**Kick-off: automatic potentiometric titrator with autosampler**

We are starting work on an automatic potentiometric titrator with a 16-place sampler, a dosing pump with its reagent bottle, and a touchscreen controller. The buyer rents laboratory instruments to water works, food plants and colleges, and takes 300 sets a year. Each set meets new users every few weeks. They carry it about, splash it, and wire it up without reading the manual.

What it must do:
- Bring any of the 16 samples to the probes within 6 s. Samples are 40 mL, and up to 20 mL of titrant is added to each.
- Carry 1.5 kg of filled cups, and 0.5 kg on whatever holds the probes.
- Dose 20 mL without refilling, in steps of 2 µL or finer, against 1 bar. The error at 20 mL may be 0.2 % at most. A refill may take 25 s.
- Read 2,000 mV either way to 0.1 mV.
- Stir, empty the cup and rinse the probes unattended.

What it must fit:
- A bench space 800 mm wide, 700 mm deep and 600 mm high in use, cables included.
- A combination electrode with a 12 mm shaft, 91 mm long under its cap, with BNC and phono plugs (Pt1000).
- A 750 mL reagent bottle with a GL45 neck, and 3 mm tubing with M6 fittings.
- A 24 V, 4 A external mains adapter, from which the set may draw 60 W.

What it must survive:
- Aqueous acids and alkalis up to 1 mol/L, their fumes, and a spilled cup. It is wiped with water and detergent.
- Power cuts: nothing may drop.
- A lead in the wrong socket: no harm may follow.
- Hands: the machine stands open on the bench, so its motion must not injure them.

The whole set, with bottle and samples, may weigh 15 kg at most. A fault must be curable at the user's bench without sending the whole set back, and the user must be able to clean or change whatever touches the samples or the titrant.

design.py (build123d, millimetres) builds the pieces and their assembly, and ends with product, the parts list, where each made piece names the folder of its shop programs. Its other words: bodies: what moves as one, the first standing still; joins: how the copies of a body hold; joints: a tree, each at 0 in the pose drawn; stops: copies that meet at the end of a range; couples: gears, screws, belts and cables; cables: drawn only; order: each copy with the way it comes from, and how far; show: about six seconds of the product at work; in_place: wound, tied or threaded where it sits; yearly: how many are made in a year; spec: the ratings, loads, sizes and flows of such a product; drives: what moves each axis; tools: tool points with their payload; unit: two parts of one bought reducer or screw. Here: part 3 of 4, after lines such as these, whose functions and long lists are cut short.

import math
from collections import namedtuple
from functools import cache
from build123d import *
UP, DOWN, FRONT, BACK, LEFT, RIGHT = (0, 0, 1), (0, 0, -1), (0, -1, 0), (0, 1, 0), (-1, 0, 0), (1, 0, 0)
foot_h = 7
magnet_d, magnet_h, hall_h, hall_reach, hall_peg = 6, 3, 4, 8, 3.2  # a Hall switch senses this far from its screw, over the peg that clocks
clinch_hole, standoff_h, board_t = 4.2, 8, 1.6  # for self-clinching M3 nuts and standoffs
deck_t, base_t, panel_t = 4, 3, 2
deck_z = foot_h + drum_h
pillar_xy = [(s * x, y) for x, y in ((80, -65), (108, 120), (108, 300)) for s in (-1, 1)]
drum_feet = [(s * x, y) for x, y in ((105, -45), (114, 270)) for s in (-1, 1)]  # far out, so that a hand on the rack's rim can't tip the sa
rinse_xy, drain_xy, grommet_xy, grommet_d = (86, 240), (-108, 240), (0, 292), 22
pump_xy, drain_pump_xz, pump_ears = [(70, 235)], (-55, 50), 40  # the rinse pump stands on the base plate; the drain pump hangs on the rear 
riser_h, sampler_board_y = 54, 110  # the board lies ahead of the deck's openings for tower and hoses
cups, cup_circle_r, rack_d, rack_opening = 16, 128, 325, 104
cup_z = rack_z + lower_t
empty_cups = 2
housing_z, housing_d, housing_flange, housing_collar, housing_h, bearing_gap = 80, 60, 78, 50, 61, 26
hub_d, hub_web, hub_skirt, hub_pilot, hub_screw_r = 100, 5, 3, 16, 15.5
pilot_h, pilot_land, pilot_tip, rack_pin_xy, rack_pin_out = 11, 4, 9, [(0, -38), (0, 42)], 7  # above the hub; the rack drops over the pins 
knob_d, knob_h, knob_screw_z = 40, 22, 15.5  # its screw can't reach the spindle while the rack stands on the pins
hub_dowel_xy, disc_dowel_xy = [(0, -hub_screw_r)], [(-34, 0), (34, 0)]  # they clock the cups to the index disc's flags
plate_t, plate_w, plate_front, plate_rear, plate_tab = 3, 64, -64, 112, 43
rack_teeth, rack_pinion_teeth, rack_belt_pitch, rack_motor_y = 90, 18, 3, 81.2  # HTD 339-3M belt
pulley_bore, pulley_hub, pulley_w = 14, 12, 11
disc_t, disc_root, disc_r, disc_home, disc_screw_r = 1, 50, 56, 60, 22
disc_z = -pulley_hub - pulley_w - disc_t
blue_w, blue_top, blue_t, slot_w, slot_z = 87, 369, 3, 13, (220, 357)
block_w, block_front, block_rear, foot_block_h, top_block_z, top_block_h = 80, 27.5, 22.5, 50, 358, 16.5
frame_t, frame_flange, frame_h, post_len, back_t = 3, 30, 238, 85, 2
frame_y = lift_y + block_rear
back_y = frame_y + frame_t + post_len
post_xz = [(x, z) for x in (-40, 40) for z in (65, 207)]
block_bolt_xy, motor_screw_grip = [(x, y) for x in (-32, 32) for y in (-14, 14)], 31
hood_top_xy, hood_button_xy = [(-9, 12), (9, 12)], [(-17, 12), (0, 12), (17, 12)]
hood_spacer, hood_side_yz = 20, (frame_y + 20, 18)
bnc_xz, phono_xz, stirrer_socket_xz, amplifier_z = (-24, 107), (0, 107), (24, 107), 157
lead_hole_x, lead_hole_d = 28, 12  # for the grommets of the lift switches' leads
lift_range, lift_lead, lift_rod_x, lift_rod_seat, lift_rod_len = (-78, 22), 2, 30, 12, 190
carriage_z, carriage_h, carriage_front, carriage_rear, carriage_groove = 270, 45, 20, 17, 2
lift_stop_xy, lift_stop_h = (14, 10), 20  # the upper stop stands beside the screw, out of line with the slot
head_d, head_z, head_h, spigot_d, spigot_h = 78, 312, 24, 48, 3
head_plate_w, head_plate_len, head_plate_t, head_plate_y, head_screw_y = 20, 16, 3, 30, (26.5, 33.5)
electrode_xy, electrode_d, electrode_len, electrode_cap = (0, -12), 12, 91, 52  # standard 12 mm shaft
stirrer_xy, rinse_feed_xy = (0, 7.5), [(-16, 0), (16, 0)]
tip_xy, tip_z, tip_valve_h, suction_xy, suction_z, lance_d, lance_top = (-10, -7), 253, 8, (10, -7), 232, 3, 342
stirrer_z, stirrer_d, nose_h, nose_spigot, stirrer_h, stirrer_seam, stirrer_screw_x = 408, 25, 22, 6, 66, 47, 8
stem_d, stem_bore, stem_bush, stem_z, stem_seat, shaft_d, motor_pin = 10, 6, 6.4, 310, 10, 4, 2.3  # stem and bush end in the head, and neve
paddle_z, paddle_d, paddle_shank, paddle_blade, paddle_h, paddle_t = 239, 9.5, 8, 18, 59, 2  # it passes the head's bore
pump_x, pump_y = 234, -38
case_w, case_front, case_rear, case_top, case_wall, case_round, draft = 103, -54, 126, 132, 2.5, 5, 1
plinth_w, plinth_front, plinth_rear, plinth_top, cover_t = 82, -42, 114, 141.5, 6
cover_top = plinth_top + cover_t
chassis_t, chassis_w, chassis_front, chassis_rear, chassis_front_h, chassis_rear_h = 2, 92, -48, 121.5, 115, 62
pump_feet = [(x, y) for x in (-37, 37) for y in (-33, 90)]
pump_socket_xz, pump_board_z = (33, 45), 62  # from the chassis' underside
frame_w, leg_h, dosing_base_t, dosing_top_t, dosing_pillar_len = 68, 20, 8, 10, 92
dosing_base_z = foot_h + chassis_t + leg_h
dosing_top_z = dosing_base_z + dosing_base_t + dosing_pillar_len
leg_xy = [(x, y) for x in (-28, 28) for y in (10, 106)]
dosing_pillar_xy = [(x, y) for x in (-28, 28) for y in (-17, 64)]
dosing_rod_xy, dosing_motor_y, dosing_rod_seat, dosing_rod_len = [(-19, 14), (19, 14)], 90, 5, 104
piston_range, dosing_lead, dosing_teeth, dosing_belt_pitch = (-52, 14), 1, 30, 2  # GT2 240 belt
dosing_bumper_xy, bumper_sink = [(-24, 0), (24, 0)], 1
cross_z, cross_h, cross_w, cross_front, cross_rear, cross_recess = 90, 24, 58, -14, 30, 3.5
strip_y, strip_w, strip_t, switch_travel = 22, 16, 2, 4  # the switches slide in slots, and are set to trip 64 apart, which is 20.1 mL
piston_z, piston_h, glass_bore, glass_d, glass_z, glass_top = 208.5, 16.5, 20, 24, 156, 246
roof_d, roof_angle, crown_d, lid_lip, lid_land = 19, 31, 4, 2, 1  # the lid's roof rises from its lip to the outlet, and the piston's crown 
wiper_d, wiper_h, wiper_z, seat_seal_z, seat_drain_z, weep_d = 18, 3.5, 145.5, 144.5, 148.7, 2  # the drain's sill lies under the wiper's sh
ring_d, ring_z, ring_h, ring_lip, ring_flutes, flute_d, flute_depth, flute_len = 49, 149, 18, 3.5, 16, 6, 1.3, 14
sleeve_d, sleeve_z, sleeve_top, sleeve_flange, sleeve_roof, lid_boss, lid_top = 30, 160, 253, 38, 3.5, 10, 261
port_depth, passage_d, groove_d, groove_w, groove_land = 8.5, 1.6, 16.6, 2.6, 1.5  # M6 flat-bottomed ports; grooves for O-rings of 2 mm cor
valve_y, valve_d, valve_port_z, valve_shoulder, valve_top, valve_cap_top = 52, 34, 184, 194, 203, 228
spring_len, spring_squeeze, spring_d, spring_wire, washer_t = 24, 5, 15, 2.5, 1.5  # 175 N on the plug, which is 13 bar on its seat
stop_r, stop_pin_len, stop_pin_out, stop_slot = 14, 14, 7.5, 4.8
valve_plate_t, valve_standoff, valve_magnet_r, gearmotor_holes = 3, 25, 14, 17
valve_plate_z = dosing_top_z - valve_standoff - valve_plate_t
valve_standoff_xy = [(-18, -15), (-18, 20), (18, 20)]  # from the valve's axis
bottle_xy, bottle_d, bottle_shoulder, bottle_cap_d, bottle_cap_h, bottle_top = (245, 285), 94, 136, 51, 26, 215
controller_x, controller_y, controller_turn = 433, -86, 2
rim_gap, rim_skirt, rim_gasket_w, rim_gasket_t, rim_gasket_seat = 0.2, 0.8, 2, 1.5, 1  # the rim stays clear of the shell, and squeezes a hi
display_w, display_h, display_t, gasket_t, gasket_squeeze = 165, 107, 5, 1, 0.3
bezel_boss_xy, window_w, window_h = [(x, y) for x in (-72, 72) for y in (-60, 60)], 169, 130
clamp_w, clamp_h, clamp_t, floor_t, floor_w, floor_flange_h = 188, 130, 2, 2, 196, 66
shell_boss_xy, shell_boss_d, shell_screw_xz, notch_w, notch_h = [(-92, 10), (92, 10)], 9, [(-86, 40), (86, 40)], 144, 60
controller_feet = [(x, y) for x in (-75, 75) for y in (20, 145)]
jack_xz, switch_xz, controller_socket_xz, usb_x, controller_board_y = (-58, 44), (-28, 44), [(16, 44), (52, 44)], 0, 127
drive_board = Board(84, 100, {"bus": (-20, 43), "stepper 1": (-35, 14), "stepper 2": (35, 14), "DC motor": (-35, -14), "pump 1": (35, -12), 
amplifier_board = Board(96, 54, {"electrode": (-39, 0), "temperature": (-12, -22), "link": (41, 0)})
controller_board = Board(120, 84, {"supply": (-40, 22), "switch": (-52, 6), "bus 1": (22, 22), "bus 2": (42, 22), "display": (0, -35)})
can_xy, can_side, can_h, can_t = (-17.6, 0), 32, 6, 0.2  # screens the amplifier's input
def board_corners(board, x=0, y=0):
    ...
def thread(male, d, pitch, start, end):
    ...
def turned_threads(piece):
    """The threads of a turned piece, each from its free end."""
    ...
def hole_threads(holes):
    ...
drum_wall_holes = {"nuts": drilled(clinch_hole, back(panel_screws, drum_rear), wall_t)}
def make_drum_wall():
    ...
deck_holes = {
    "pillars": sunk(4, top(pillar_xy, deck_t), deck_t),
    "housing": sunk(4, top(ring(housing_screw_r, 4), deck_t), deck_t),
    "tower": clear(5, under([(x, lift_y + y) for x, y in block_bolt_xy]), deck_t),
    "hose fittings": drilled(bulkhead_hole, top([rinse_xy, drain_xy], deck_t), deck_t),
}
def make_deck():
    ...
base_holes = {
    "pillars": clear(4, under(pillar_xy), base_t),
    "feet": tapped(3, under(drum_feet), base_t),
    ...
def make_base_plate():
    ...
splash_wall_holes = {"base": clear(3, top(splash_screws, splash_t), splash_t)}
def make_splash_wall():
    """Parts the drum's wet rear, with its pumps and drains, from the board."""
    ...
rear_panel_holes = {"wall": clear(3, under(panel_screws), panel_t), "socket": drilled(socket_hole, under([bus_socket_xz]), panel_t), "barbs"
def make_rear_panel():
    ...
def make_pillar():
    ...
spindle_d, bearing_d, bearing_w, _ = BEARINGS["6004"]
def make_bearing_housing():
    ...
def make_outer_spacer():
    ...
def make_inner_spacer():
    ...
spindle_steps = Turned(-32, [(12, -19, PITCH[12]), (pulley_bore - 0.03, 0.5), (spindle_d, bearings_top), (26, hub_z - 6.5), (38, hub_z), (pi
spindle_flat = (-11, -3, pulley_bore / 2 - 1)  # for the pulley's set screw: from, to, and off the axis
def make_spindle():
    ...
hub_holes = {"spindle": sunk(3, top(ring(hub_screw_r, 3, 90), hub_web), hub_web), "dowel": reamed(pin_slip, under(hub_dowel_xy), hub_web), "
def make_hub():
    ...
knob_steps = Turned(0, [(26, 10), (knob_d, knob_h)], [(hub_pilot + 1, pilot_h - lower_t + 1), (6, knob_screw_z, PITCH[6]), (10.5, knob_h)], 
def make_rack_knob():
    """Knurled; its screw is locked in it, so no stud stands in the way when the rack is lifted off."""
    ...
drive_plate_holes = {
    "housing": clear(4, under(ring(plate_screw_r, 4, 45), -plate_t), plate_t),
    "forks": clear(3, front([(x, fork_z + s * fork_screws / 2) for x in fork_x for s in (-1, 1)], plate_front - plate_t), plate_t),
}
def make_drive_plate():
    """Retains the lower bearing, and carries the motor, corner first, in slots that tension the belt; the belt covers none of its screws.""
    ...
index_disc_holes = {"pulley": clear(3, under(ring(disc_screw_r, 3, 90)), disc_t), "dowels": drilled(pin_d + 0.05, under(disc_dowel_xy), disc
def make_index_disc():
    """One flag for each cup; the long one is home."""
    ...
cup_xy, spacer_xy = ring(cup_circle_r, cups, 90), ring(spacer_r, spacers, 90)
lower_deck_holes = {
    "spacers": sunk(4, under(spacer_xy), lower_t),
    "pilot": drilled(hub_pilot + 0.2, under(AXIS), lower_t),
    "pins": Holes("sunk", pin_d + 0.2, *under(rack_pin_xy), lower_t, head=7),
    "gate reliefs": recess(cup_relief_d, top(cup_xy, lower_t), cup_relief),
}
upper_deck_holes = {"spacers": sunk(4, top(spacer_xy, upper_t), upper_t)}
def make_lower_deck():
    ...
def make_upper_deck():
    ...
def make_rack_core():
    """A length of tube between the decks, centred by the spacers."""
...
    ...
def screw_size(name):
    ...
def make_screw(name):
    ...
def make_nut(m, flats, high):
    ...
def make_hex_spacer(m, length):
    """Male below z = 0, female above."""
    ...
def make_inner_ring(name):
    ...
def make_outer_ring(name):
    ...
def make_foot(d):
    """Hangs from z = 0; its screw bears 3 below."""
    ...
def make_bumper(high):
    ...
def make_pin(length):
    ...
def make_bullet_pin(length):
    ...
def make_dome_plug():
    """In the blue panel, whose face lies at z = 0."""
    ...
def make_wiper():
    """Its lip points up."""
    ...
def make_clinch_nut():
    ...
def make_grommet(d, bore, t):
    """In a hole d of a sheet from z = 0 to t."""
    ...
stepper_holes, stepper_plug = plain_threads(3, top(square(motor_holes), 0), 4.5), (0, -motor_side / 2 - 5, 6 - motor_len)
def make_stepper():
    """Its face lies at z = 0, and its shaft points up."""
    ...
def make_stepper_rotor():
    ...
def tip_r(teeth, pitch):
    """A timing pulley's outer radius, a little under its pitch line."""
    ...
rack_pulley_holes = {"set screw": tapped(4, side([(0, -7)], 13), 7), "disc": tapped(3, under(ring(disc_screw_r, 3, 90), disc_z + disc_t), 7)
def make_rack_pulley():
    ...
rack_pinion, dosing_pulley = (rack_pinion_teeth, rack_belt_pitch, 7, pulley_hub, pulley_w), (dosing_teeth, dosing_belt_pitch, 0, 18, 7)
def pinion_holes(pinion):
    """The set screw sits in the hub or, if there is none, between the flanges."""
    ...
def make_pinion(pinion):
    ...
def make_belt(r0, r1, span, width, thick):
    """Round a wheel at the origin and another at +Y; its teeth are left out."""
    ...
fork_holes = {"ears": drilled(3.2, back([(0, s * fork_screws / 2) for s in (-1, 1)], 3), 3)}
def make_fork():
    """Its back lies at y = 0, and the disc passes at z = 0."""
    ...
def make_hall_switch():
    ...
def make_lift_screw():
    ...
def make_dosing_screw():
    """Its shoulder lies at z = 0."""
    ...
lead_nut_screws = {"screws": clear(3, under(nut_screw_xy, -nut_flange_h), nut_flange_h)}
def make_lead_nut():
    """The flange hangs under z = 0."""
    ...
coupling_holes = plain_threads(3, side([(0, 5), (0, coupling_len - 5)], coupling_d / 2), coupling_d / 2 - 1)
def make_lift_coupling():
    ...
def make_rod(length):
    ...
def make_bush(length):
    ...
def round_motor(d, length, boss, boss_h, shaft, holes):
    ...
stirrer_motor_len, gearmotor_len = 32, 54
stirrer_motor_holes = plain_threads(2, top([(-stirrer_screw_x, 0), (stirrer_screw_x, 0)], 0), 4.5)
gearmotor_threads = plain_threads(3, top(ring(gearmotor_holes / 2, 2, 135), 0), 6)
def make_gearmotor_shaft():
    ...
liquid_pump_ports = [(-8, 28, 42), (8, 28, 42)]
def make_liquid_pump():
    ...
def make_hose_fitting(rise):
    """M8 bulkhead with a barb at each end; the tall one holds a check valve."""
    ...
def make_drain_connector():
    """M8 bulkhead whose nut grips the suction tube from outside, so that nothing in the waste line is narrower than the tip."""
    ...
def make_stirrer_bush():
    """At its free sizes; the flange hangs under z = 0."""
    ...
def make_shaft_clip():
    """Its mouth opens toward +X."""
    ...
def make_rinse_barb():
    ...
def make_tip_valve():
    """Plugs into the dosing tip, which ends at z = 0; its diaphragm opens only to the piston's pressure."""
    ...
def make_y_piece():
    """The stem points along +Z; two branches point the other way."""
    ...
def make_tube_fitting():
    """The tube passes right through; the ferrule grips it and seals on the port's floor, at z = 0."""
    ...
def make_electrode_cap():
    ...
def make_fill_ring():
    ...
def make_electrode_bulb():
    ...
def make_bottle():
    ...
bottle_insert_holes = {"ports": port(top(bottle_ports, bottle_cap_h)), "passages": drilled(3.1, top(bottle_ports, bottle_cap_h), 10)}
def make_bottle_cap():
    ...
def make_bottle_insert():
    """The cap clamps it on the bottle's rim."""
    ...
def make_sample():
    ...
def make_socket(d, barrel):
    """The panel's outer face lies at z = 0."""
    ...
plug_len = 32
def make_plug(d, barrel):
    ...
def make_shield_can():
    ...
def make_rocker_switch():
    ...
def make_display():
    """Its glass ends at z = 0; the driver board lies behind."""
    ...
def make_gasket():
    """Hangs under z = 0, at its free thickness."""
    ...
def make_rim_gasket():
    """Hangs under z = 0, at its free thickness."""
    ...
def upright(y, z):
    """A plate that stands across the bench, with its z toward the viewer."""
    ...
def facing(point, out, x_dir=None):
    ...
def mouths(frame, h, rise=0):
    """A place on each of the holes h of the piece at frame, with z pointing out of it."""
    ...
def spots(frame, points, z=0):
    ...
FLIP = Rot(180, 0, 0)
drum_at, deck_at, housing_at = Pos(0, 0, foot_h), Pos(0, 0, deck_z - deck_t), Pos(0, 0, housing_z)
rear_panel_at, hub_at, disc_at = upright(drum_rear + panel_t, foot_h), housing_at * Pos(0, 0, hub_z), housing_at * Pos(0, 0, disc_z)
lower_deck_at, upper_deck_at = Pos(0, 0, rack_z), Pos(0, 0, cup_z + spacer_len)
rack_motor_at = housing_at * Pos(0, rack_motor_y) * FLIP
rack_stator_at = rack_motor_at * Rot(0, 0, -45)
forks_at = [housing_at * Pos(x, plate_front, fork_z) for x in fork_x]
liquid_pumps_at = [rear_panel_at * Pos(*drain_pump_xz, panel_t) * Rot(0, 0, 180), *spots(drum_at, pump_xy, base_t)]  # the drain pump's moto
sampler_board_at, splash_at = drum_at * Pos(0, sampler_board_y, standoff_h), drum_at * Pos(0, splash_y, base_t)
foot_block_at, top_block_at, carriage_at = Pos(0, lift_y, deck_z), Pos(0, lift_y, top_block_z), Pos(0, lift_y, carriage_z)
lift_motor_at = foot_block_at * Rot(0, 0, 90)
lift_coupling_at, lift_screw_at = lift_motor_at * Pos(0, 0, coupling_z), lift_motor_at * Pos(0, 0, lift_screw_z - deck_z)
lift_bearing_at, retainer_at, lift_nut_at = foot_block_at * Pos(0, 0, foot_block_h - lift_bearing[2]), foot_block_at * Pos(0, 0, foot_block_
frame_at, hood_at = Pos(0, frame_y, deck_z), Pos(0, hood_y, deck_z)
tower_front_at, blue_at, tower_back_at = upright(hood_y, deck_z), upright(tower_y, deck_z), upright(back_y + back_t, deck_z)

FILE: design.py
amplifier_at = tower_back_at * Pos(0, amplifier_z, standoff_h)
head_at = Pos(0, cup_circle_r, head_z)
head_plate_at = head_at * Pos(0, head_plate_y, head_h)
stirrer_axis, electrode_at = Pos(stirrer_xy[0], cup_circle_r + stirrer_xy[1]), head_at * electrode_seat
nose_at = stirrer_axis * Pos(0, 0, stirrer_z)
stirrer_motor_at = nose_at * Pos(0, 0, nose_top) * FLIP

burette = Pos(pump_x, pump_y)
chassis_at, cover_at, cross_at = burette * Pos(0, 0, foot_h), burette * Pos(0, 0, plinth_top), burette * Pos(0, 0, cross_z)
dosing_base_at, dosing_top_at = burette * Pos(0, 0, dosing_base_z), burette * Pos(0, 0, dosing_top_z)
dosing_screw_at, dosing_motor_at = dosing_base_at * Pos(0, 0, thrust_seat), dosing_base_at * Pos(0, dosing_motor_y, dosing_base_t) * FLIP
dosing_nut_at, dosing_stator_at = cross_at * Pos(0, 0, cross_h - cross_seat) * FLIP, dosing_motor_at * Rot(0, 0, -90)
thrust_bearings_at = [dosing_screw_at * Pos(0, 0, -k * thrust_bearing[2]) for k in (1, 2)]
bearing_cap_at, screw_pulley_at = dosing_base_at * Pos(0, 0, bearing_cap_z), dosing_base_at * Pos(0, 0, dosing_base_t) * FLIP
strip_at = dosing_base_at * facing((frame_w / 2, strip_y, 0), RIGHT, BACK)
pump_board_at = chassis_at * facing((0, chassis_front + standoff_h, pump_board_z), BACK, LEFT)
valve_axis = burette * Pos(0, valve_y)
valve_at, valve_plate_at, valve_coupling_at = (valve_axis * Pos(0, 0, z) for z in (cover_top, valve_plate_z, valve_coupling_z))
lid_at, bottle_at = burette * Pos(0, 0, glass_top), Pos(*bottle_xy)
bottle_cap_at = bottle_at * Pos(0, 0, bottle_top - bottle_cap_h)
label_at = chassis_at * label_plane.location

controller_at = Pos(controller_x, controller_y, foot_h) * Rot(0, 0, controller_turn)
screen_at = controller_at * screen.location
clamp_at, controller_board_at = screen_at * Pos(0, 0, -case_wall - clamp_t), controller_at * Pos(0, controller_board_y, standoff_h)
jack_at, rocker_at = mouths(controller_at, floor_holes["jack"])[0], controller_at * rear_flange.location * Pos(*switch_xz) * FLIP

halls_at = [
    *[frame_at * facing((x, 0, z), FRONT, LEFT) for x, z in lift_hall_xz],
    *[strip_at * facing((x, y, 0), DOWN, way) for (x, y), way in zip(dosing_hall_xy, (FRONT, BACK))],
    *[valve_plate_at * facing((x, y, valve_plate_t), UP, (-x, -y, 0)) for x, y in valve_hall_xy],
]
magnets_at = [*mouths(carriage_at, carriage_holes["magnet"], -magnet_h), *mouths(cross_at, cross_holes["magnet"], -magnet_h), *mouths(valve_coupling_at, valve_coupling_holes["magnet"], -magnet_h)]
sockets_at = [*mouths(rear_panel_at, rear_panel_holes["socket"]), *mouths(tower_back_at, tower_back_holes["socket"]), *mouths(chassis_at, chassis_holes["socket"]), *mouths(controller_at, floor_holes["sockets"])]
bus_sockets_at = sockets_at[:1] + sockets_at[2:]  # the second is the stirrer's
bnc_at, phono_at = (mouths(tower_back_at, tower_back_holes[name])[0] for name in ("BNC", "phono"))
barbs_at = [Pos(*drain_xy, deck_z), *mouths(rear_panel_at, rear_panel_holes["barbs"])]
fittings_at = [*[mouths(valve_at, valve_body_holes[f"port {k}"], -port_depth)[0] for k in range(3)], *mouths(lid_at, lid_holes["port"], -port_depth), *mouths(bottle_cap_at, bottle_insert_holes["ports"], -port_depth)]
standoffs_at = [p * Pos(0, 0, -standoff_h) for frame, board in ((sampler_board_at, drive_board), (amplifier_at, amplifier_board), (pump_board_at, drive_board), (controller_board_at, controller_board)) for p in spots(frame, board_corners(board))]
clinch_nuts_at = [p * FLIP for frame, h in ((drum_at, drum_wall_holes["nuts"]), (chassis_at, chassis_holes["feet"]), (controller_at, floor_holes["feet"]), (controller_at, floor_holes["shell"])) for p in mouths(frame, h, -h.depth)]
fork_nuts_at = [frame * facing(p, BACK, RIGHT) for frame in forks_at for p in fork_holes["ears"].at]
pump_nuts_at = spots(liquid_pumps_at[0], [(s * pump_ears / 2, 0) for s in (-1, 1)], 2)
bumpers_at = [top_block_at * Pos(*lift_stop_xy, bumper_sink), *spots(dosing_top_at, dosing_bumper_xy, bumper_sink), *[p * FLIP for p in spots(dosing_base_at, dosing_bumper_xy, dosing_base_t - bumper_sink)]]
buffers_at = [p * FLIP for p in spots(foot_block_at, [(s * lift_rod_x, 12.5) for s in (-1, 1)], foot_block_h)]
y_piece_at = facing((52, 150, 350), (0.7, 0.5, -0.6), (0.6, 0, 0.7))


def board_screws(frame, board):
    return spots(frame, board_corners(board), board_t)


def set_screw(frame, h, tip_r, length):
    """A set screw in each radial hole h, with its tip tip_r from the axis."""
    return [frame * facing(Vector(0, p[1] * abs(h.out[0]), p[2]) + Vector(h.out) * (tip_r + length), h.out) for p in h.at]


# Every screw, by what it holds: its size, the body that it moves with, and its places. Set screws, shaft nuts and all screws of motors and moving parts get thread locker.
SCREWS = {
    "deck": ("ISO10642 M4x12", "frame", mouths(deck_at, deck_holes["pillars"])),
    "bearing housing": ("ISO10642 M4x10", "frame", mouths(deck_at, deck_holes["housing"])),
    "tower": ("ISO4762 M5x12", "frame", mouths(deck_at, deck_holes["tower"])),
    "base plate": ("ISO7380 M4x10", "frame", mouths(drum_at, base_holes["pillars"])),
    "drum feet": ("ISO7380 M3x6", "frame", mouths(drum_at, base_holes["feet"], 3)),
    "liquid pumps": ("ISO7380 M3x5", "frame", mouths(drum_at, base_holes["pumps"], 2)),
    "splash wall": ("ISO7380 M3x5", "frame", mouths(splash_at, splash_wall_holes["base"])),
    "sampler board": ("ISO7380 M3x6", "frame", board_screws(sampler_board_at, drive_board)),
    "rear panel": ("ISO7380 M3x6", "frame", mouths(rear_panel_at, rear_panel_holes["wall"])),
    "drain pump": ("ISO7380 M3x8", "frame", mouths(rear_panel_at, rear_panel_holes["pump"])),
    "drive plate": ("ISO4762 M4x10", "frame", mouths(housing_at, drive_plate_holes["housing"])),
    "rack motor": ("ISO4762 M3x6", "frame", mouths(rack_stator_at, stepper_holes["screws"], plate_t)),
    "forks": ("ISO7380 M3x10", "frame", mouths(housing_at, drive_plate_holes["forks"])),
    "rack pulley": ("ISO4026 M4x5", "rack", set_screw(housing_at, rack_pulley_holes["set screw"], spindle_flat[2], 5)),
    "rack pinion": ("ISO4026 M3x5", "rack rotor", set_screw(rack_motor_at, pinion_holes(rack_pinion)["set screw"], 2, 5)),

    "index disc": ("ISO7380 M3x6", "rack", mouths(disc_at, index_disc_holes["pulley"])),
    "hub": ("ISO10642 M3x10", "rack", mouths(hub_at, hub_holes["spindle"])),
    "lower deck": ("ISO10642 M4x12", "rack", mouths(lower_deck_at, lower_deck_holes["spacers"])),
    "upper deck": ("ISO10642 M4x12", "rack", mouths(upper_deck_at, upper_deck_holes["spacers"])),
    "rack knob": ("ISO4762 M6x16", "rack", [Pos(0, 0, cup_z + knob_screw_z)]),
    "lift motor": ("ISO4762 M3x35", "frame", mouths(foot_block_at, foot_block_holes["motor heads"], motor_screw_grip - foot_block_h)),
    "lift coupling": ("ISO4026 M3x5", "lift screw", set_screw(lift_coupling_at, coupling_holes["screws"], 2, 5)),
    "retainer": ("ISO7380 M3x8", "frame", mouths(retainer_at, retainer_holes["block"])),
    "lift nut": ("ISO4762 M3x8", "carriage", mouths(lift_nut_at, lead_nut_screws["screws"])),
    "arm": ("ISO10642 M3x16", "carriage", mouths(carriage_at, arm_holes["carriage"])),
    "head": ("ISO4762 M3x25", "carriage", mouths(head_plate_at, head_plate_holes["arm"])),
    "stirrer": ("ISO4026 M4x8", "carriage", set_screw(head_at, head_holes["set screw"], stem_d / 2, 8)),
    "stirrer motor": ("ISO4762 M2x25", "carriage", mouths(nose_at, nose_holes["motor"])),
    "tower frame": ("ISO4762 M4x10", "frame", mouths(frame_at, tower_frame_holes["blocks"])),
    "tower posts": ("ISO7380 M4x10", "frame", mouths(frame_at, tower_frame_holes["posts"])),
    "lift switches": ("ISO7380 M3x6", "frame", mouths(frame_at, tower_frame_holes["switches"])),
    "tower front": ("ISO10642 M4x10", "frame", mouths(tower_front_at, tower_front_holes["block"])),
    "blue panel": ("ISO7380 M3x6", "frame", mouths(blue_at, blue_panel_holes["front"])),
    "blue panel top": ("ISO7380 M3x12", "frame", mouths(blue_at, blue_panel_holes["top block"])),
    "hood top": ("ISO4762 M3x8", "frame", mouths(hood_at, hood_holes["top"])),
    "hood top buttons": ("ISO7380 M3x8", "frame", mouths(hood_at, hood_holes["top buttons"])),
    "hood left": ("ISO7380 M3x5", "frame", mouths(hood_at, hood_holes["left"])),
    "hood right": ("ISO7380 M3x5", "frame", mouths(hood_at, hood_holes["right"])),
    "amplifier": ("ISO7380 M3x6", "frame", board_screws(amplifier_at, amplifier_board)),
    "tower back": ("ISO7380 M4x10", "frame", mouths(tower_back_at, tower_back_holes["posts"])),
    "pump legs": ("ISO7380 M4x8", "frame", mouths(chassis_at, chassis_holes["legs"])),
    "pump feet": ("ISO7380 M3x8", "frame", mouths(chassis_at, chassis_holes["feet"], 3)),
    "pump board": ("ISO7380 M3x6", "frame", board_screws(pump_board_at, drive_board)),
    "dosing base": ("ISO10642 M4x16", "frame", mouths(dosing_base_at, dosing_base_holes["pillars"])),
    "dosing top": ("ISO10642 M4x16", "frame", mouths(dosing_top_at, dosing_top_holes["pillars"])),
    "dosing motor": ("ISO4762 M3x12", "frame", mouths(dosing_motor_at, stepper_holes["screws"], dosing_base_t)),
    "dosing motor pulley": ("ISO4026 M3x5", "dosing rotor", set_screw(dosing_motor_at, pinion_holes(dosing_pulley)["set screw"], 2, 5)),
    "dosing screw pulley": ("ISO4026 M3x5", "dosing screw", set_screw(screw_pulley_at, pinion_holes(dosing_pulley)["set screw"], 2, 5)),
    "bearing cap": ("ISO10642 M3x12", "frame", mouths(bearing_cap_at, bearing_cap_holes["base"])),
    "push rod": ("ISO4762 M3x20", "piston", mouths(cross_at, cross_holes["nut screws"])),
    "burette seat": ("ISO10642 M3x16", "frame", mouths(dosing_top_at, dosing_top_holes["seat"])),
    "switch strip": ("ISO7380 M3x8", "frame", mouths(strip_at, strip_holes["frame"])),
    "dosing switches": ("ISO7380 M3x6", "frame", spots(strip_at, dosing_hall_xy, strip_t)),
    "valve plate": ("ISO7380 M3x8", "frame", mouths(valve_plate_at, valve_plate_holes["standoffs"])),
    "valve switches": ("ISO7380 M3x6", "frame", mouths(valve_plate_at, valve_plate_holes["switches"])),
    "gearmotor": ("ISO10642 M3x8", "frame", mouths(valve_plate_at, valve_plate_holes["gearmotor"])),
    "valve coupling": ("ISO4026 M3x10", "plug", set_screw(valve_coupling_at, valve_coupling_holes["set screw"], 1.5, 10)),
    "valve body": ("ISO10642 M3x16", "frame", mouths(cover_at, cover_holes["valve screws"])),
    "pump cover": ("ISO10642 M3x16", "frame", mouths(cover_at, cover_holes["frame"])),
    "bezel": ("ISO7380 M3x6", "frame", mouths(clamp_at, clamp_holes["bezel"])),
    "controller board": ("ISO7380 M3x6", "frame", board_screws(controller_board_at, controller_board)),
    "controller feet": ("ISO7380 M3x8", "frame", mouths(controller_at, floor_holes["feet"], 3)),
    "controller floor": ("ISO7380 M4x8", "frame", mouths(controller_at, floor_holes["bosses"])),
    "controller rear": ("ISO7380 M3x6", "frame", mouths(controller_at, shell_holes["floor"])),
}
SCREW_KINDS = {"ISO4762": "Cap screw", "ISO7380": "Button screw", "ISO10642": "Countersunk screw", "ISO4026": "Set screw"}


def screws(size):
    return [place * make_screw(size) for name, _, places in SCREWS.values() if name == size for place in places]


def screw_piece(size):
    standard, dimensions = size.split()
    return f"{SCREW_KINDS[standard]} {dimensions}"


def screw_copies(use):
    size, _, places = SCREWS[use]
    before = sum(len(SCREWS[other][2]) for other in list(SCREWS)[:list(SCREWS).index(use)] if SCREWS[other][0] == size)
    return copies(screw_piece(size), before + 1, before + len(places))


def copies(name, first, last):
    return [f"{name}-{k}" for k in range(first, last + 1)]


def at(places, piece):
    return [place * piece for place in places]


# ======================================================================================================================
# Tubes and cables

def point(frame, x=0, y=0, z=0):
    return tuple(round(v, 1) for v in (frame * Pos(x, y, z)).position)


def run(d, finish, *way, lifted=0):
    """A cable through the points of its way; the first `lifted` of them move with the head."""
    points = [Vector(p) for p in way]
    steps = [(b - a).normalized() for a, b in zip(points, points[1:])]
    heading = [steps[0], *((a + b).normalized() for a, b in zip(steps, steps[1:])), steps[-1]]
    return {"d": d, "finish": finish, "through": [["carriage" if k < lifted else "frame", list(way[k]), [round(v, 2) for v in heading[k]]] for k in range(len(way))]}


def pair(apart, *way, across=(0, 1.3, 0)):
    """A red and a black wire side by side, `apart` from their way at its start and `across` from it at the plug."""
    shifts = [Vector(apart) + (Vector(across) - Vector(apart)) * min(1, k / (len(way) - 2)) for k in range(len(way))]
    return [run(1.6, finish, *[tuple(round(v, 1) for v in Vector(p) + shift * sign) for p, shift in zip(way, shifts)]) for finish, sign in (("red plastic", -1), ("black plastic", 1))]


def plug_in(frame, board, name, rise=9):
    """The last two points of a lead that ends in a board's keyed header."""
    return [point(frame, *board.plugs[name], board_t + z) for z in (rise + 7, 7)]


def out_of(frame, start, length):
    """The first two points of a lead that leaves along a part's z."""
    return [point(frame, z=start), point(frame, z=start + length)]


def hall_lead(k, length=5):
    return [point(halls_at[k], -4, 0, hall_h / 2), point(halls_at[k], -4 - length, 0, hall_h / 2)]


def stepper_lead(frame):
    return [point(frame, *stepper_plug), point(frame * Pos(0, -7), *stepper_plug)]


def in_pump(*way):
    return [point(burette, *p) for p in way]


def in_controller(*way):
    return [point(controller_at, *p) for p in way]


def down_the_tower(dx, dy):
    x, y = grommet_xy[0] + dx, grommet_xy[1] + dy
    return [(x, y, deck_z + 20), (x, y, deck_z), (x, y, deck_z - 20)]


RED, CLEAR, BLACK, GREY = "#ee4a3c plastic", "#e4e4ea plastic", "black rubber", "light grey plastic"
tip_top, suction_top = (Pos(x, cup_circle_r + y, lance_top) for x, y in (tip_xy, suction_xy))
rinse_barbs_at = spots(head_at, rinse_feed_xy, head_h)
titrant_joint, rinse_at = (1, 127, 386), Pos(*rinse_xy, deck_z)
tubes = [
    run(3, CLEAR, *out_of(tip_top, 0, 14), (-7, 126, 374), titrant_joint, lifted=4),
    run(3, RED, titrant_joint, (8, 127, 395), (32, 126, 415), (60, 125, 422), (110, 121, 393), (133, 118, 353), (141, 115, 303), (142, 110, 248), (146, 100, 202), (158, 72, 185), (178, 30, 183), *out_of(fittings_at[0], 0, 33)[::-1], lifted=2),
    run(3, RED, *out_of(fittings_at[1], 0, 37), (310, 13, 183), (340, 9, 192), (360, 3, 218), (365, -5, 248), (354, -13, 280), (330, -21, 307), (295, -29, 320), (265, -35, 313), (245, -38, 297), *out_of(fittings_at[3], 0, 25)[::-1]),
    run(3, RED, *out_of(fittings_at[2], 0, 27), (222, 78, 182), (196, 120, 194), (176, 160, 212), (169, 195, 233), (177, 230, 257), (201, 260, 266), (224, 276, 254), point(fittings_at[4], z=23), *out_of(fittings_at[4], 0, -40), point(bottle_at, 0, 0, 90), point(bottle_at, 8, 0, 8)),  # in one length, down to the bottle's floor
    run(3, CLEAR, *out_of(suction_top, 0, 14), (4, 126, 366), (-8, 128, 381), (-29, 133, 392), (-63, 143, 396), (-104, 160, 387), (-135, 180, 357), (-146, 200, 309), (-145, 220, 253), (-132, 235, 205), *out_of(barbs_at[0], 4, 26)[::-1], lifted=4),
    run(5, CLEAR, *out_of(rinse_barbs_at[1], 9, 8), (22, 129, 365), (32, 132, 374), (43, 139, 369), point(y_piece_at, 5.5, 0, -9.5), lifted=6),
    run(5, CLEAR, *out_of(rinse_barbs_at[0], 9, 8), (-13, 136, 366), (3, 147, 372), (25, 144, 363), point(y_piece_at, -5.5, 0, -9.5), lifted=6),
    run(6, CLEAR, *out_of(y_piece_at, 11, 10), (77, 188, 321), (83, 245, 297), (88, 272, 268), (89, 258, 238), *out_of(rinse_at, riser_h + 10, 14)[::-1], lifted=3),  # its bow beside the tower is the slack for the lift's rise
    run(6, CLEAR, *out_of(barbs_at[0], -20, -14), (-103, 241, 72), (-86, 242, 42), (-62, 251, 29), point(liquid_pumps_at[0] * Pos(0, 0, 12), *liquid_pump_ports[0]), point(liquid_pumps_at[0], *liquid_pump_ports[0])),
    run(6, CLEAR, *out_of(barbs_at[1], -20, -14), (-88, 273, 75), (-80, 264, 56), (-70, 267, 37), point(liquid_pumps_at[0] * Pos(0, 0, 8), *liquid_pump_ports[1]), point(liquid_pumps_at[0], *liquid_pump_ports[1])),
    run(6, CLEAR, *out_of(rinse_at, -20, -14), (82, 253, 77), point(liquid_pumps_at[1] * Pos(0, 0, 10), *liquid_pump_ports[1]), point(liquid_pumps_at[1], *liquid_pump_ports[1])),
    run(6, CLEAR, *out_of(barbs_at[2], -20, -14), (64, 274, 78), point(liquid_pumps_at[1] * Pos(0, 0, 8), *liquid_pump_ports[0]), point(liquid_pumps_at[1], *liquid_pump_ports[0])),
]
markers_at = [facing(*tubes[k]["through"][i][1:]) for k, i in ((1, 1), (1, 6), (1, -2), (2, 1), (2, 6), (2, 10), (3, 4), (3, 8))]

# Supply: an external 100-240 V adapter gives 24 V, 4 A at the controller's jack. It passes a MOSFET that blocks a reversed plug, a 3 A fuse and the rocker switch, which cuts everything.
# 24 V bus, 3 A: from the controller board's soft start (13 ms, 1.5 A) and relay, through the two bus cables, with RS-485, to the drive boards, each behind a 2 A fuse.
#   The screen's stop or a timeout opens both; the bus voltage is read back, so a welded contact is found before the next start.
# 5 V: a 3 A converter on the controller board for the display, and a 0.5 A converter on each drive board; the amplifier takes the sampler board's, through an isolating converter.
# Earth: each board's ground lies on its standoffs. Chassis, drum and tower are joined at bare seats, and the screens of the bus cables and of the stirrer's leads end on the plugs' shells.
#   The electrode's side of the amplifier floats, under its own can; its I2C link crosses through three optocouplers.
# Plugs: on each board, those whose pins carry different things differ in series or pin count, so a lead that fits does no harm.
# Sampler board: stepper 1 rack (1.2 A), stepper 2 lift (0.3 A, which limits its squeeze), on four-layer A4988 modules, DC motor stirrer (0.13 A), pump 1 rinse, pump 2 drain (MOSFETs, 0.3 A each; the rinse runs 3 s at a time, 18 mL, into a drained cup),
#   sensors 1 and 2 the cup and home forks, 3 and 4 the lift's Hall switches, amplifier the I2C link for the electrode and its Pt1000.
# Pump board: stepper 2 piston (1.2 A), DC motor valve (0.1 A), sensors 1 and 2 the valve's Hall switches, 3 and 4 the piston's. There are no brakes: both screws lock themselves.
# The DC motors' bridges (DRV8870) limit their current to 0.21 A; the processor reads it, and switches a jammed motor off.
lead_fork = (-64, 345, 258)
leads = [
    run(3.5, BLACK, point(stirrer_motor_at, z=-stirrer_motor_len), point(nose_at, z=stirrer_h + 4), (-4, 140, 488), (-15, 150, 470), (-25, 155, 415), (-36, 160, 364), (-52, 168, 317), (-67, 215, 272), (-67, 280, 238), (-50, 350, 222), (-10, 392, 228), (20, 382, 242), *out_of(sockets_at[1], plug_len, 10)[::-1], lifted=5),
    run(2.6, BLACK, *out_of(electrode_at, electrode_cap, 3), (-6, 116, 396), (-15, 129, 378), (-38, 163, 342), (-60, 174, 312), (-70, 215, 290), (-65, 270, 271), lead_fork, (-46, 380, 249), (-29, 377, 246), *out_of(bnc_at, plug_len, 8)[::-1], lifted=4),
    run(2, BLACK, lead_fork, (-54, 380, 260), (-26, 394, 256), (-4, 381, 247), *out_of(phono_at, plug_len, 8)[::-1]),  # the Pt1000's branch
    run(5, GREY, *out_of(sockets_at[3], plug_len, 15), (425, 185, 18), (370, 290, 3), (290, 380, 3), (130, 425, 3), (35, 432, 30), (5, 408, 60), *out_of(sockets_at[0], plug_len, 15)[::-1]),  # bus to the sampler
    run(5, GREY, *out_of(sockets_at[4], plug_len, 30), (455, 192, 50), (365, 205, 30), (292, 185, 44), *out_of(sockets_at[2], plug_len, 25)[::-1]),  # bus to the pump
    run(4, GREY, *out_of(sockets_at[0], -13, -15), (-12, 240, 60), (-18, 170, 59), *plug_in(sampler_board_at, drive_board, "bus", 14)),
    run(3.5, GREY, *stepper_lead(rack_stator_at), (-35, 119, 100), (-36, 125, 60), *plug_in(sampler_board_at, drive_board, "stepper 1")),
    run(3.5, GREY, *stepper_lead(lift_motor_at), (44, 208, 84), (38, 166, 63), (35, 134, 50), *plug_in(sampler_board_at, drive_board, "stepper 2")),
    *[run(2.5, GREY, point(frame, 0, 1.5, -13), point(frame, 0, 6, -20), (x, -40, 26), (x, 20, 30), (x, 56, 42), *plug_in(sampler_board_at, drive_board, name)) for frame, x, name in zip(forks_at, (-24, -8), ("sensor 1", "sensor 2"))],
    *[run(2.5, GREY, *hall_lead(k), (lead_hole_x - 4, frame_y - 2.6, deck_z + z), (lead_hole_x, frame_y + 1.5, deck_z + z), (lead_hole_x + 1, frame_y + 14, deck_z + z - 3), (12 + 6 * k, 276, 180), *down_the_tower(4, 8 * k - 4), (8 + 8 * k, 262, 72), (8 + 12 * k, 166, 59), (8 + 16 * k, 120, 46), (8 + 16 * k, 78, 43), *plug_in(sampler_board_at, drive_board, f"sensor {3 + k}")) for k, (_, z) in enumerate(lift_hall_xz)],
    run(2.5, GREY, *out_of(sockets_at[1], -13, -7), (10, 288, 222), *down_the_tower(-4, -4), (-14, 258, 76), (-26, 168, 59), (-27, 110, 45), *plug_in(sampler_board_at, drive_board, "DC motor")),
    run(3, GREY, *plug_in(amplifier_at, amplifier_board, "link")[::-1], (34, 280, 274), (16, 280, 240), (-2, 294, 200), *down_the_tower(-4, 4), (-26, 262, 70), (-45, 168, 59), (-46, 98, 45), *plug_in(sampler_board_at, drive_board, "amplifier")),
    run(2.6, BLACK, *out_of(bnc_at, -13, -8), (-29, 286, 262), (-37, 287, 284), *plug_in(amplifier_at, amplifier_board, "electrode", 6)),  # low-noise coax with PTFE insulation, to an SMA plug
    run(2, BLACK, *out_of(phono_at, -13, -8), (-3, 291, 252), (-10, 290, 265), *plug_in(amplifier_at, amplifier_board, "temperature", 6)),
    *pair((3, 0, 0), point(liquid_pumps_at[1], 0, -40, 17), point(liquid_pumps_at[1], 0, -50, 17), (68, 177, 47), (62, 164, 58), (46, 114, 46), *plug_in(sampler_board_at, drive_board, "pump 1")),
    *pair((3, 0, 0), point(liquid_pumps_at[0], 0, -40, 17), point(liquid_pumps_at[0], 0, -50, 17), (-58, 298, 113), (-63, 272, 106), (-67, 235, 84), (-67, 184, 61), (-60, 164, 60), (-20, 140, 66), (14, 112, 54), (31, 90, 46), *plug_in(sampler_board_at, drive_board, "pump 2")),
    run(3.5, GREY, *out_of(sockets_at[2], -13, -5), *in_pump((39, 88, 62), (42, 62, 100), (42, 20, 123), (41, -8, 121), (37, -24, 116), (26, -27, 113)), plug_in(pump_board_at, drive_board, "bus")[1]),
    run(3, GREY, *stepper_lead(dosing_stator_at), *in_pump((-41, 78, 73), (-41, 30, 80), (-40, -12, 83)), *plug_in(pump_board_at, drive_board, "stepper 2", 4)),
    run(2, GREY, *out_of(valve_plate_at, -gearmotor_len, -2), *in_pump((8, 52, 41), (30, 48, 43), (42, 34, 48), (42, 0, 54)), *plug_in(pump_board_at, drive_board, "DC motor", 4)),
    run(1.6, GREY, *hall_lead(4, 8), *in_pump((41, 37, 97), (44, 31, 60), (43, 5, 36), (36, -18, 25)), *plug_in(pump_board_at, drive_board, "sensor 1", 4)),
    run(1.6, GREY, *hall_lead(5, 4), *in_pump((-6, 88, 105), (10, 90, 103), (34, 78, 98), (44, 52, 74), (43, 20, 28), (34, -12, 22), (19, -22, 23)), *plug_in(pump_board_at, drive_board, "sensor 2", 4)),
    run(1.6, GREY, *hall_lead(2, 3), *in_pump((33, 11, 67), (38, -2, 58), (39, -14, 34), (30, -20, 18), (4, -22, 18)), *plug_in(pump_board_at, drive_board, "sensor 3", 4)),
    run(1.6, GREY, *hall_lead(3, 3), *in_pump((33, 11, 97), (40, -2, 84), (43, -10, 34), (32, -14, 14), (-12, -19, 15)), *plug_in(pump_board_at, drive_board, "sensor 4", 4)),
    *pair((2, 0, 0), *out_of(jack_at, -13, -5), *plug_in(controller_board_at, controller_board, "supply", 8), across=(2, 0, 0)),
    *pair((2.5, 0, 0), *out_of(rocker_at, -17, -6), *in_controller((-42, 134, 42)), *plug_in(controller_board_at, controller_board, "switch")),
    *[run(3.5, GREY, *out_of(sockets_at[3 + k], -13, -4), *plug_in(controller_board_at, controller_board, f"bus {k + 1}", 8)) for k in range(2)],
    run(4, GREY, *out_of(screen_at, display_z - display_t - 8, -10), *in_controller((0, 87, 50)), *plug_in(controller_board_at, controller_board, "display")),
]

if __name__ == "__main__":
    stepper, rotor, nut_m8 = make_stepper(), make_stepper_rotor(), make_nut(8, 13, 4)
    behind_panel = Pos(0, 0, -panel_t) * FLIP
    cups_at = spots(Pos(), cup_xy, cup_z)
    spindle_bearings_at = [housing_at * Pos(0, 0, z) for z in (0, bearing_w + bearing_gap)]
    dosing_r = tip_r(dosing_teeth, dosing_belt_pitch)
    assembly = Compound(children=[
        drum_at * make_drum_wall(),  # Drum wall-1
        deck_at * make_deck(),  # Deck-1
        drum_at * make_base_plate(),  # Base plate-1
        splash_at * make_splash_wall(),  # Splash wall-1
        rear_panel_at * make_rear_panel(),  # Rear panel-1
        *at(spots(drum_at, pillar_xy, base_t), make_pillar()),  # Pillar
        *at(spots(drum_at, drum_feet) + spots(controller_at, controller_feet), make_foot(19)),  # Large foot
        *at(liquid_pumps_at, make_liquid_pump()),  # Liquid pump
        barbs_at[0] * make_drain_connector(),  # Drain connector-1
        *at(barbs_at[1:], make_hose_fitting(4)),  # Hose bulkhead
        *at([p * behind_panel for p in barbs_at[1:]] + [p * FLIP for p in spots(deck_at, [drain_xy, rinse_xy])], nut_m8),  # Bulkhead nut
        rinse_at * make_hose_fitting(riser_h),  # Rinse check valve-1
        deck_at * Pos(*grommet_xy) * make_grommet(grommet_d, 16, deck_t),  # Grommet-1
        *at(mouths(frame_at, tower_frame_holes["leads"], -frame_t), make_grommet(lead_hole_d, 9, frame_t)),  # Small grommet
        *at(clinch_nuts_at, make_clinch_nut()),  # Clinch nut
        *at([sampler_board_at, pump_board_at], make_drive_board()),  # Drive board
        *at(standoffs_at, tube(clinch_hole, 3, 0, standoff_h)),  # Standoff
        *at(bus_sockets_at, make_socket(12, 7)),  # Socket
        *at([p * behind_panel for p in bus_sockets_at], make_nut(12, 15, 3)),  # Socket nut
        *at(bus_sockets_at, make_plug(12, 7)),  # Cable plug
        sockets_at[1] * make_socket(16, 7),  # Stirrer socket-1
        sockets_at[1] * behind_panel * make_nut(16, 19, 3),  # Stirrer socket nut-1
        sockets_at[1] * make_plug(16, 7),  # Stirrer plug-1
        housing_at * make_bearing_housing(),  # Bearing housing-1
        *at(spindle_bearings_at, make_outer_ring("6004")),  # Spindle bearing outer ring
        *at(spindle_bearings_at, make_inner_ring("6004")),  # Spindle bearing inner ring
        housing_at * Pos(0, 0, bearing_w) * make_outer_spacer(),  # Outer spacer-1
        housing_at * Pos(0, 0, bearing_w) * make_inner_spacer(),  # Inner spacer-1
        housing_at * make_spindle(),  # Spindle-1
        housing_at * make_drive_plate(),  # Drive plate-1
        housing_at * make_rack_pulley(),  # Rack pulley-1
        housing_at * Pos(0, 0, disc_z + disc_t) * FLIP * make_nut(12, 18, 6),  # Spindle nut-1
        disc_at * make_index_disc(),  # Index disc-1
        *at(spots(disc_at, disc_dowel_xy, -1), make_pin(8)),  # Disc dowel
        *at(forks_at, make_fork()),  # Optical fork
        *at(fork_nuts_at, make_nut(3, 5.5, 2.4)),  # Fork nut
        *at(pump_nuts_at, make_nut(3, 5.5, 2.4)),  # Pump nut
        *at([rack_stator_at, lift_motor_at, dosing_stator_at], stepper),  # Stepper
        *at([rack_motor_at, lift_motor_at, dosing_motor_at], rotor),  # Stepper rotor
        rack_motor_at * make_pinion(rack_pinion),  # Rack pinion-1
        housing_at * Pos(0, 0, 1 - pulley_hub - pulley_w) * make_belt(tip_r(rack_teeth, rack_belt_pitch), tip_r(rack_pinion_teeth, rack_belt_pitch), rack_motor_y, 9, 1),  # Rack belt-1
        hub_at * make_hub(),  # Hub-1
        *at(spots(hub_at, hub_dowel_xy, -6), make_pin(10)),  # Hub dowel
        *at(spots(hub_at, rack_pin_xy), make_bullet_pin(hub_web + rack_pin_out)),  # Locating pin
        lower_deck_at * make_lower_deck(),  # Lower rack deck-1
        upper_deck_at * make_upper_deck(),  # Upper rack deck-1
        *at(spots(Pos(), spacer_xy, cup_z), make_rack_spacer()),  # Rack spacer
        Pos(0, 0, cup_z) * make_rack_core(),  # Rack core-1
        Pos(0, 0, cup_z) * make_rack_knob(),  # Rack knob-1
        *at(cups_at, make_cup()),  # Cup
        *at(cups_at[1:1 - empty_cups], make_sample()),  # Sample
        foot_block_at * make_foot_block(),  # Foot block-1
        top_block_at * make_top_block(),  # Top block-1
        retainer_at * make_bearing_retainer(),  # Bearing retainer-1
        lift_bearing_at * make_outer_ring("626"),  # Fixed bearing outer ring-1
        lift_bearing_at * make_inner_ring("626"),  # Fixed bearing inner ring-1
        lift_bearing_at * FLIP * make_nut(6, 10, 3),  # Lift locknut-1
        top_block_at * make_outer_ring("625"),  # Screw bearing outer ring-1
        top_block_at * make_inner_ring("625"),  # Screw bearing inner ring-1
        lift_coupling_at * make_lift_coupling(),  # Lift coupling-1
        lift_screw_at * make_lift_screw(),  # Lift screw-1
        lift_nut_at * make_lead_nut(),  # Lift nut-1
        *at(spots(foot_block_at, lift_rod_xy, foot_block_h - lift_rod_seat), make_rod(lift_rod_len)),  # Lift rod
        *at(spots(carriage_at, lift_rod_xy), make_bush(carriage_h)),  # Lift bush
        *at(buffers_at, make_bumper(4)),  # Buffer
        *at(bumpers_at, make_bumper(2)),  # Bumper
        carriage_at * make_carriage(),  # Carriage-1
        carriage_at * Pos(*lift_stop_xy, carriage_h) * make_hex_spacer(3, lift_stop_h),  # Lift stop-1
        carriage_at * make_arm(),  # Arm-1
        *at(magnets_at, tube(magnet_d, 0, 0, magnet_h)),  # Magnet
        *at(halls_at, make_hall_switch()),  # Hall switch
        frame_at * make_tower_frame(),  # Tower frame-1
        *at(spots(upright(back_y, deck_z), post_xz), make_tower_post()),  # Tower post
        *at(spots(top_block_at, hood_top_xy + hood_button_xy, top_block_h), make_hex_spacer(3, hood_spacer)),  # Hood spacer
        tower_front_at * make_tower_front(),  # Tower front-1
        blue_at * make_blue_panel(),  # Blue panel-1
        *at(spots(blue_at, dome_xy, blue_t), make_dome_plug()),  # Dome plug
        hood_at * make_tower_hood(),  # Tower hood-1
        tower_back_at * make_tower_back(),  # Tower back-1
        amplifier_at * make_amplifier_board(),  # Amplifier board-1
        amplifier_at * Pos(*can_xy, board_t) * make_shield_can(),  # Shield can-1
        bnc_at * make_socket(9.5, 11),  # BNC socket-1
        bnc_at * behind_panel * make_nut(9.5, 12.7, 2.4),  # BNC nut-1
        bnc_at * make_plug(9.5, 11),  # BNC plug-1
        phono_at * make_socket(8, 9),  # Phono socket-1
        phono_at * behind_panel * nut_m8,  # Phono nut-1

        phono_at * make_plug(8, 9),  # Phono plug-1
        head_at * make_head(),  # Head-1
        head_plate_at * make_head_plate(),  # Head plate-1
        *at(rinse_barbs_at, make_rinse_barb()),  # Rinse barb
        tip_top * tube(lance_d, 1, tip_z + tip_valve_h - lance_top, 0),  # Dosing tip-1
        tip_top * Pos(0, 0, tip_z + tip_valve_h - lance_top) * make_tip_valve(),  # Tip valve-1
        suction_top * tube(lance_d, 2, suction_z - lance_top, 0),  # Suction tip-1
        y_piece_at * make_y_piece(),  # Y-piece-1
        electrode_at * lathe((0, 11 - electrode_len), (electrode_d / 2, 11 - electrode_len, -1.5), (electrode_d / 2, 0), (0, 0)),  # Electrode shaft-1
        electrode_at * make_electrode_cap(),  # Electrode cap-1
        electrode_at * make_fill_ring(),  # Electrode fill ring-1
        electrode_at * Pos(0, 0, -electrode_len) * make_electrode_bulb(),  # Electrode bulb-1
        nose_at * make_stirrer_nose(),  # Stirrer nose-1
        nose_at * make_stirrer_cap(),  # Stirrer cap-1
        nose_at * Pos(0, 0, stirrer_h) * lathe((1.8, -3), (3.1, -3), (3.1, 0), (4, 0), (4, 2.5, 1), (1.8, 2.5)),  # Cable sleeve-1
        stirrer_motor_at * round_motor(20, stirrer_motor_len, 6, 1.5, motor_pin, stirrer_motor_holes),  # Stirrer motor-1
        stirrer_motor_at * tube(motor_pin, 0, -8, 11),  # Stirrer motor rotor-1
        stirrer_axis * Pos(0, 0, stem_z) * make_stirrer_stem(),  # Stirrer stem-1
        stirrer_axis * Pos(0, 0, stem_z) * make_stirrer_bush(),  # Stirrer bush-1
        stirrer_axis * Pos(0, 0, shaft_z) * make_stirrer_shaft(),  # Stirrer shaft-1
        stirrer_axis * Pos(0, 0, shaft_z + clip_z) * make_shaft_clip(),  # Shaft clip-1
        stirrer_axis * Pos(0, 0, paddle_z) * make_paddle(),  # Paddle-1
        chassis_at * make_pump_chassis(),  # Pump chassis-1
        chassis_at * make_pump_case(),  # Pump case-1
        cover_at * make_pump_cover(),  # Pump cover-1
        label_at * make_name_plate(),  # Name plate-1
        *at(spots(chassis_at, pump_feet), make_foot(13)),  # Small foot
        *at([p * FLIP for p in spots(dosing_base_at, leg_xy)], make_hex_spacer(4, leg_h)),  # Dosing leg
        dosing_base_at * make_dosing_base(),  # Dosing base-1
        dosing_top_at * make_dosing_top(),  # Dosing top-1
        *at(spots(dosing_base_at, dosing_pillar_xy, dosing_base_t), make_dosing_pillar()),  # Dosing pillar
        *at(spots(dosing_base_at, dosing_rod_xy, dosing_base_t - dosing_rod_seat), make_rod(dosing_rod_len)),  # Dosing rod
        *at(spots(cross_at, dosing_rod_xy), make_bush(cross_h)),  # Dosing bush
        dosing_screw_at * make_dosing_screw(),  # Dosing screw-1
        *at(thrust_bearings_at, make_outer_ring("706A")),  # Thrust bearing outer ring
        *at(thrust_bearings_at, make_inner_ring("706A")),  # Thrust bearing inner ring
        bearing_cap_at * make_bearing_cap(),  # Bearing cap-1
        thrust_bearings_at[1] * FLIP * make_nut(6, 10, 3),  # Dosing locknut-1
        dosing_nut_at * make_lead_nut(),  # Dosing nut-1
        *at([dosing_motor_at, screw_pulley_at], make_pinion(dosing_pulley)),  # Dosing pulley
        dosing_base_at * Pos(0, 0, dosing_base_t + 0.5 - sum(dosing_pulley[3:])) * make_belt(dosing_r, dosing_r, dosing_motor_y, 6, 0.7),  # Dosing belt-1
        cross_at * make_crosspiece(),  # Crosspiece-1
        strip_at * make_switch_strip(),  # Switch strip-1
        burette * Pos(0, 0, push_rod_z) * make_push_rod(),  # Push rod-1
        burette * Pos(0, 0, button_z) * make_piston_stem(),  # Piston stem-1
        burette * Pos(0, 0, piston_z) * make_piston(),  # Piston-1
        burette * Pos(0, 0, piston_z + groove_land + groove_w / 2) * Torus(7.5, 1),  # Lip energiser-1
        burette * Pos(0, 0, seat_z) * make_burette_seat(),  # Burette seat-1
        burette * Pos(0, 0, wiper_z) * make_wiper(),  # Rod wiper-1
        burette * Pos(0, 0, seat_seal_z) * Torus(20.75, 0.75),  # Seat seal-1
        burette * Pos(0, 0, centring_z) * make_centring_ring(),  # Centring ring-1
        burette * lathe((glass_bore / 2, glass_z, -0.5), (glass_d / 2, glass_z), (glass_d / 2, glass_top), (glass_bore / 2, glass_top, -0.5)),  # Cylinder-1
        lid_at * make_cylinder_lid(),  # Cylinder lid-1
        lid_at * Pos(0, 0, -lid_land - groove_w / 2) * Torus(9, 1),  # Lid seal-1
        burette * Pos(0, 0, sleeve_z) * make_sleeve(),  # Sleeve-1
        burette * Pos(0, 0, ring_z) * make_ring_nut(),  # Ring nut-1
        valve_at * make_valve_body(),  # Valve body-1
        valve_at * make_valve_stem(),  # Valve stem-1
        valve_at * Pos(0, 0, stem_seal) * Torus(3.5, 0.75),  # Stem seal-1
        valve_at * make_valve_plug(),  # Valve plug-1
        valve_at * tube(spring_d, 8, plug_top, spring_z),  # Thrust washer-1
        valve_at * Pos(0, 0, spring_z) * make_valve_spring(),  # Valve spring-1
        valve_at * make_valve_cap(),  # Valve cap-1
        valve_coupling_at * make_valve_coupling(),  # Valve coupling-1
        valve_coupling_at * Pos(-stop_r, 0, -stop_pin_out) * make_pin(stop_pin_len),  # Stop pin-1
        valve_plate_at * make_valve_plate(),  # Valve plate-1
        *at([p * FLIP for p in spots(valve_axis, valve_standoff_xy, dosing_top_z)], make_hex_spacer(3, valve_standoff)),  # Valve spacer
        valve_plate_at * round_motor(25, gearmotor_len, 7, 2.5, 4, gearmotor_threads),  # Gearmotor-1
        valve_plate_at * Rot(0, 0, -90) * make_gearmotor_shaft(),  # Gearmotor shaft-1
        *at(fittings_at, make_tube_fitting()),  # Tube fitting
        *at(markers_at, tube(3.8, 3.1, -5, 5)),  # Marker sleeve
        bottle_at * make_bottle(),  # Bottle-1
        bottle_cap_at * make_bottle_cap(),  # Bottle cap-1
        bottle_cap_at * make_bottle_insert(),  # Bottle insert-1
        controller_at * make_controller_shell(),  # Controller shell-1
        controller_at * make_controller_floor(),  # Controller floor-1
        *at([p * FLIP for p in spots(controller_at, shell_boss_xy, floor_t)], tube(5, 4, -6, 0)),  # Insert M4
        screen_at * make_bezel(),  # Bezel-1
        *at([p * FLIP for p in spots(screen_at, bezel_boss_xy, -case_wall)], tube(4, 3, -4, 0)),  # Insert M3
        screen_at * Pos(0, 0, display_z) * make_display(),  # Display-1
        screen_at * Pos(0, 0, bezel_lip) * make_gasket(),  # Screen gasket-1
        screen_at * Pos(0, 0, rim_gasket_seat) * make_rim_gasket(),  # Rim gasket-1
        clamp_at * make_screen_clamp(),  # Screen clamp-1
        controller_board_at * make_controller_board(),  # Controller board-1
        jack_at * lathe((0, -13), (3.25, -13), (3.25, -8), (4, -8), (4, 0), (5, 0), (5, 2), (2.8, 2), (2.8, -7), (0, -7)),  # Power jack-1
        jack_at * behind_panel * nut_m8,  # Jack nut-1
        rocker_at * make_rocker_switch(),  # Power switch-1
        *screws("ISO4762 M2x25"),  # Cap screw M2x25
        *screws("ISO4762 M3x6"),  # Cap screw M3x6
        *screws("ISO4762 M3x8"),  # Cap screw M3x8
        *screws("ISO4762 M3x12"),  # Cap screw M3x12
        *screws("ISO4762 M3x20"),  # Cap screw M3x20
        *screws("ISO4762 M3x25"),  # Cap screw M3x25
        *screws("ISO4762 M3x35"),  # Cap screw M3x35
        *screws("ISO4762 M4x10"),  # Cap screw M4x10
        *screws("ISO4762 M5x12"),  # Cap screw M5x12
        *screws("ISO4762 M6x16"),  # Cap screw M6x16
        *screws("ISO7380 M3x5"),  # Button screw M3x5
        *screws("ISO7380 M3x6"),  # Button screw M3x6
        *screws("ISO7380 M3x8"),  # Button screw M3x8
        *screws("ISO7380 M3x10"),  # Button screw M3x10
        *screws("ISO7380 M3x12"),  # Button screw M3x12
        *screws("ISO7380 M4x8"),  # Button screw M4x8
        *screws("ISO7380 M4x10"),  # Button screw M4x10
        *screws("ISO10642 M3x8"),  # Countersunk screw M3x8
        *screws("ISO10642 M3x10"),  # Countersunk screw M3x10
        *screws("ISO10642 M3x12"),  # Countersunk screw M3x12
        *screws("ISO10642 M3x16"),  # Countersunk screw M3x16
        *screws("ISO10642 M4x10"),  # Countersunk screw M4x10
        *screws("ISO10642 M4x12"),  # Countersunk screw M4x12
        *screws("ISO10642 M4x16"),  # Countersunk screw M4x16
        *screws("ISO4026 M3x5"),  # Set screw M3x5
        *screws("ISO4026 M3x10"),  # Set screw M3x10
        *screws("ISO4026 M4x5"),  # Set screw M4x5
        *screws("ISO4026 M4x8"),  # Set screw M4x8
    ])


# ======================================================================================================================
# The product

def made(name, material, finish, steps=None, holes=None, **more):
    threads = (turned_threads(steps) if steps else []) + (hole_threads(holes) if holes else [])
    return {name: {"folder": name.lower().replace(" ", "_"), "material": material, "finish": finish, **({"threads": threads} if threads else {}), **more}}


def bought(name, what, finish=None, material=None, grams=None, threads=None, **more):
    given = {"finish": finish, "material": material, "grams": grams, "threads": threads}
    return {name: {"bought": what, **{k: v for k, v in given.items() if v}, **more}}


def along_z(male, d, pitch, start, end):
    return thread(male, d, pitch, (0, 0, start), (0, 0, end))


def put(names, way=UP, travel=30, **more):
    return {"put": [names] if isinstance(names, str) else list(names), "from": [round(v, 4) for v in way], "travel": travel, **more}


def first(*names):
    return {"put": list(names)}


def outward(place, sign=1):
    return tuple(Plane(place).z_dir * sign)


def drive_in(use, travel=0):
    size, _, places = SCREWS[use]
    return put(screw_copies(use), outward(places[0]), travel + screw_size(size)[2] + 2)


def group(name, *steps):
    return {"group": name, "steps": list(steps)}


def rings(name, k):
    return [f"{name} outer ring-{k}", f"{name} inner ring-{k}"]


def stepper_parts(k):
    return [f"Stepper-{k}", f"Stepper rotor-{k}"]


def fit_socket(k):
    return [put(f"Socket-{k}", outward(bus_sockets_at[k - 1]), 16), put(f"Socket nut-{k}", outward(bus_sockets_at[k - 1], -1), 14)]


def screws_of(body):
    return [name for use, (_, owner, _) in SCREWS.items() if owner == body for name in screw_copies(use)]


SHEET, BAR, STAINLESS, ACETAL = "aluminium 5052-H32", "aluminium 6061-T6", "stainless steel 303", "acetal (POM)"
WHITE, ALU, DARK, STEEL, NATURAL, JET = "#e9eaec paint", "anodised aluminium", "black anodised aluminium", "stainless steel", "white plastic", "black plastic"
STEPPER = "NEMA 17 stepper motor 42 x 40, 1.8 deg, 0.45 N m, 1.5 A"
STIRRER_MOTOR, GEARMOTOR = "DC motor 20 x 32, 24 V 3 W", "DC gear motor 25 x 54, 24 V 4 W, 100:1, 0.4 N m"
LIFT_SET, DOSING_SET = "lead screw Tr8 x 2 with acetal nut, ends machined", "ground lead screw 8 x 1 with preloaded bronze nut, ends machined"
ELECTRODE = "combination pH electrode with Pt1000, 12 mm shaft, with BNC and phono leads"
DOSING_TIP, BOTTLE_CAP = "FEP dosing tip 3 x 89 with anti-diffusion valve", "bottle cap GL45 with a PTFE insert and two M6 ports"
THRUST_BEARING = "angular contact ball bearing 706A, 6 x 17 x 6, of a matched pair"
electrode_parts = [f"Electrode {part}-1" for part in ("shaft", "cap", "fill ring", "bulb")]
samples = copies("Sample", 1, cups - empty_cups)
screen_out, screen_in = outward(screen_at), outward(screen_at, -1)

product = {
    "name": "Automatic potentiometric titrator with 16-place sampler",
    "yearly": 300,
    "pieces": {
        **made("Drum wall", SHEET, WHITE), **made("Deck", SHEET, WHITE), **made("Base plate", SHEET, ALU), **made("Splash wall", SHEET, ALU), **made("Rear panel", SHEET, WHITE), **made("Pillar", BAR, "aluminium"),
        **made("Bearing housing", BAR, ALU), **made("Outer spacer", BAR, "aluminium"), **made("Inner spacer", STAINLESS, STEEL), **made("Spindle", STAINLESS, STEEL, spindle_steps),
        **made("Hub", "stainless steel 316", STEEL), **made("Rack knob", "stainless steel 316", STEEL, knob_steps), **made("Drive plate", SHEET, ALU), **made("Index disc", "stainless steel 304", STEEL),
        **made("Lower rack deck", "PP", "#f3e9f0 plastic"), **made("Upper rack deck", "PP", "#f3e9f0 plastic"), **made("Rack core", "PP", "#f3dce8 plastic"), **made("Rack spacer", "stainless steel 316", STEEL), **made("Cup", "PP", "clear"),
        **made("Foot block", BAR, DARK), **made("Top block", BAR, DARK), **made("Bearing retainer", SHEET, DARK), **made("Carriage", BAR, DARK), **made("Arm", "stainless steel 316", STEEL),
        **made("Tower frame", SHEET, DARK), **made("Tower post", BAR, "aluminium"), **made("Tower front", SHEET, WHITE), **made("Blue panel", "acrylic", "#1f62c4 plastic"),
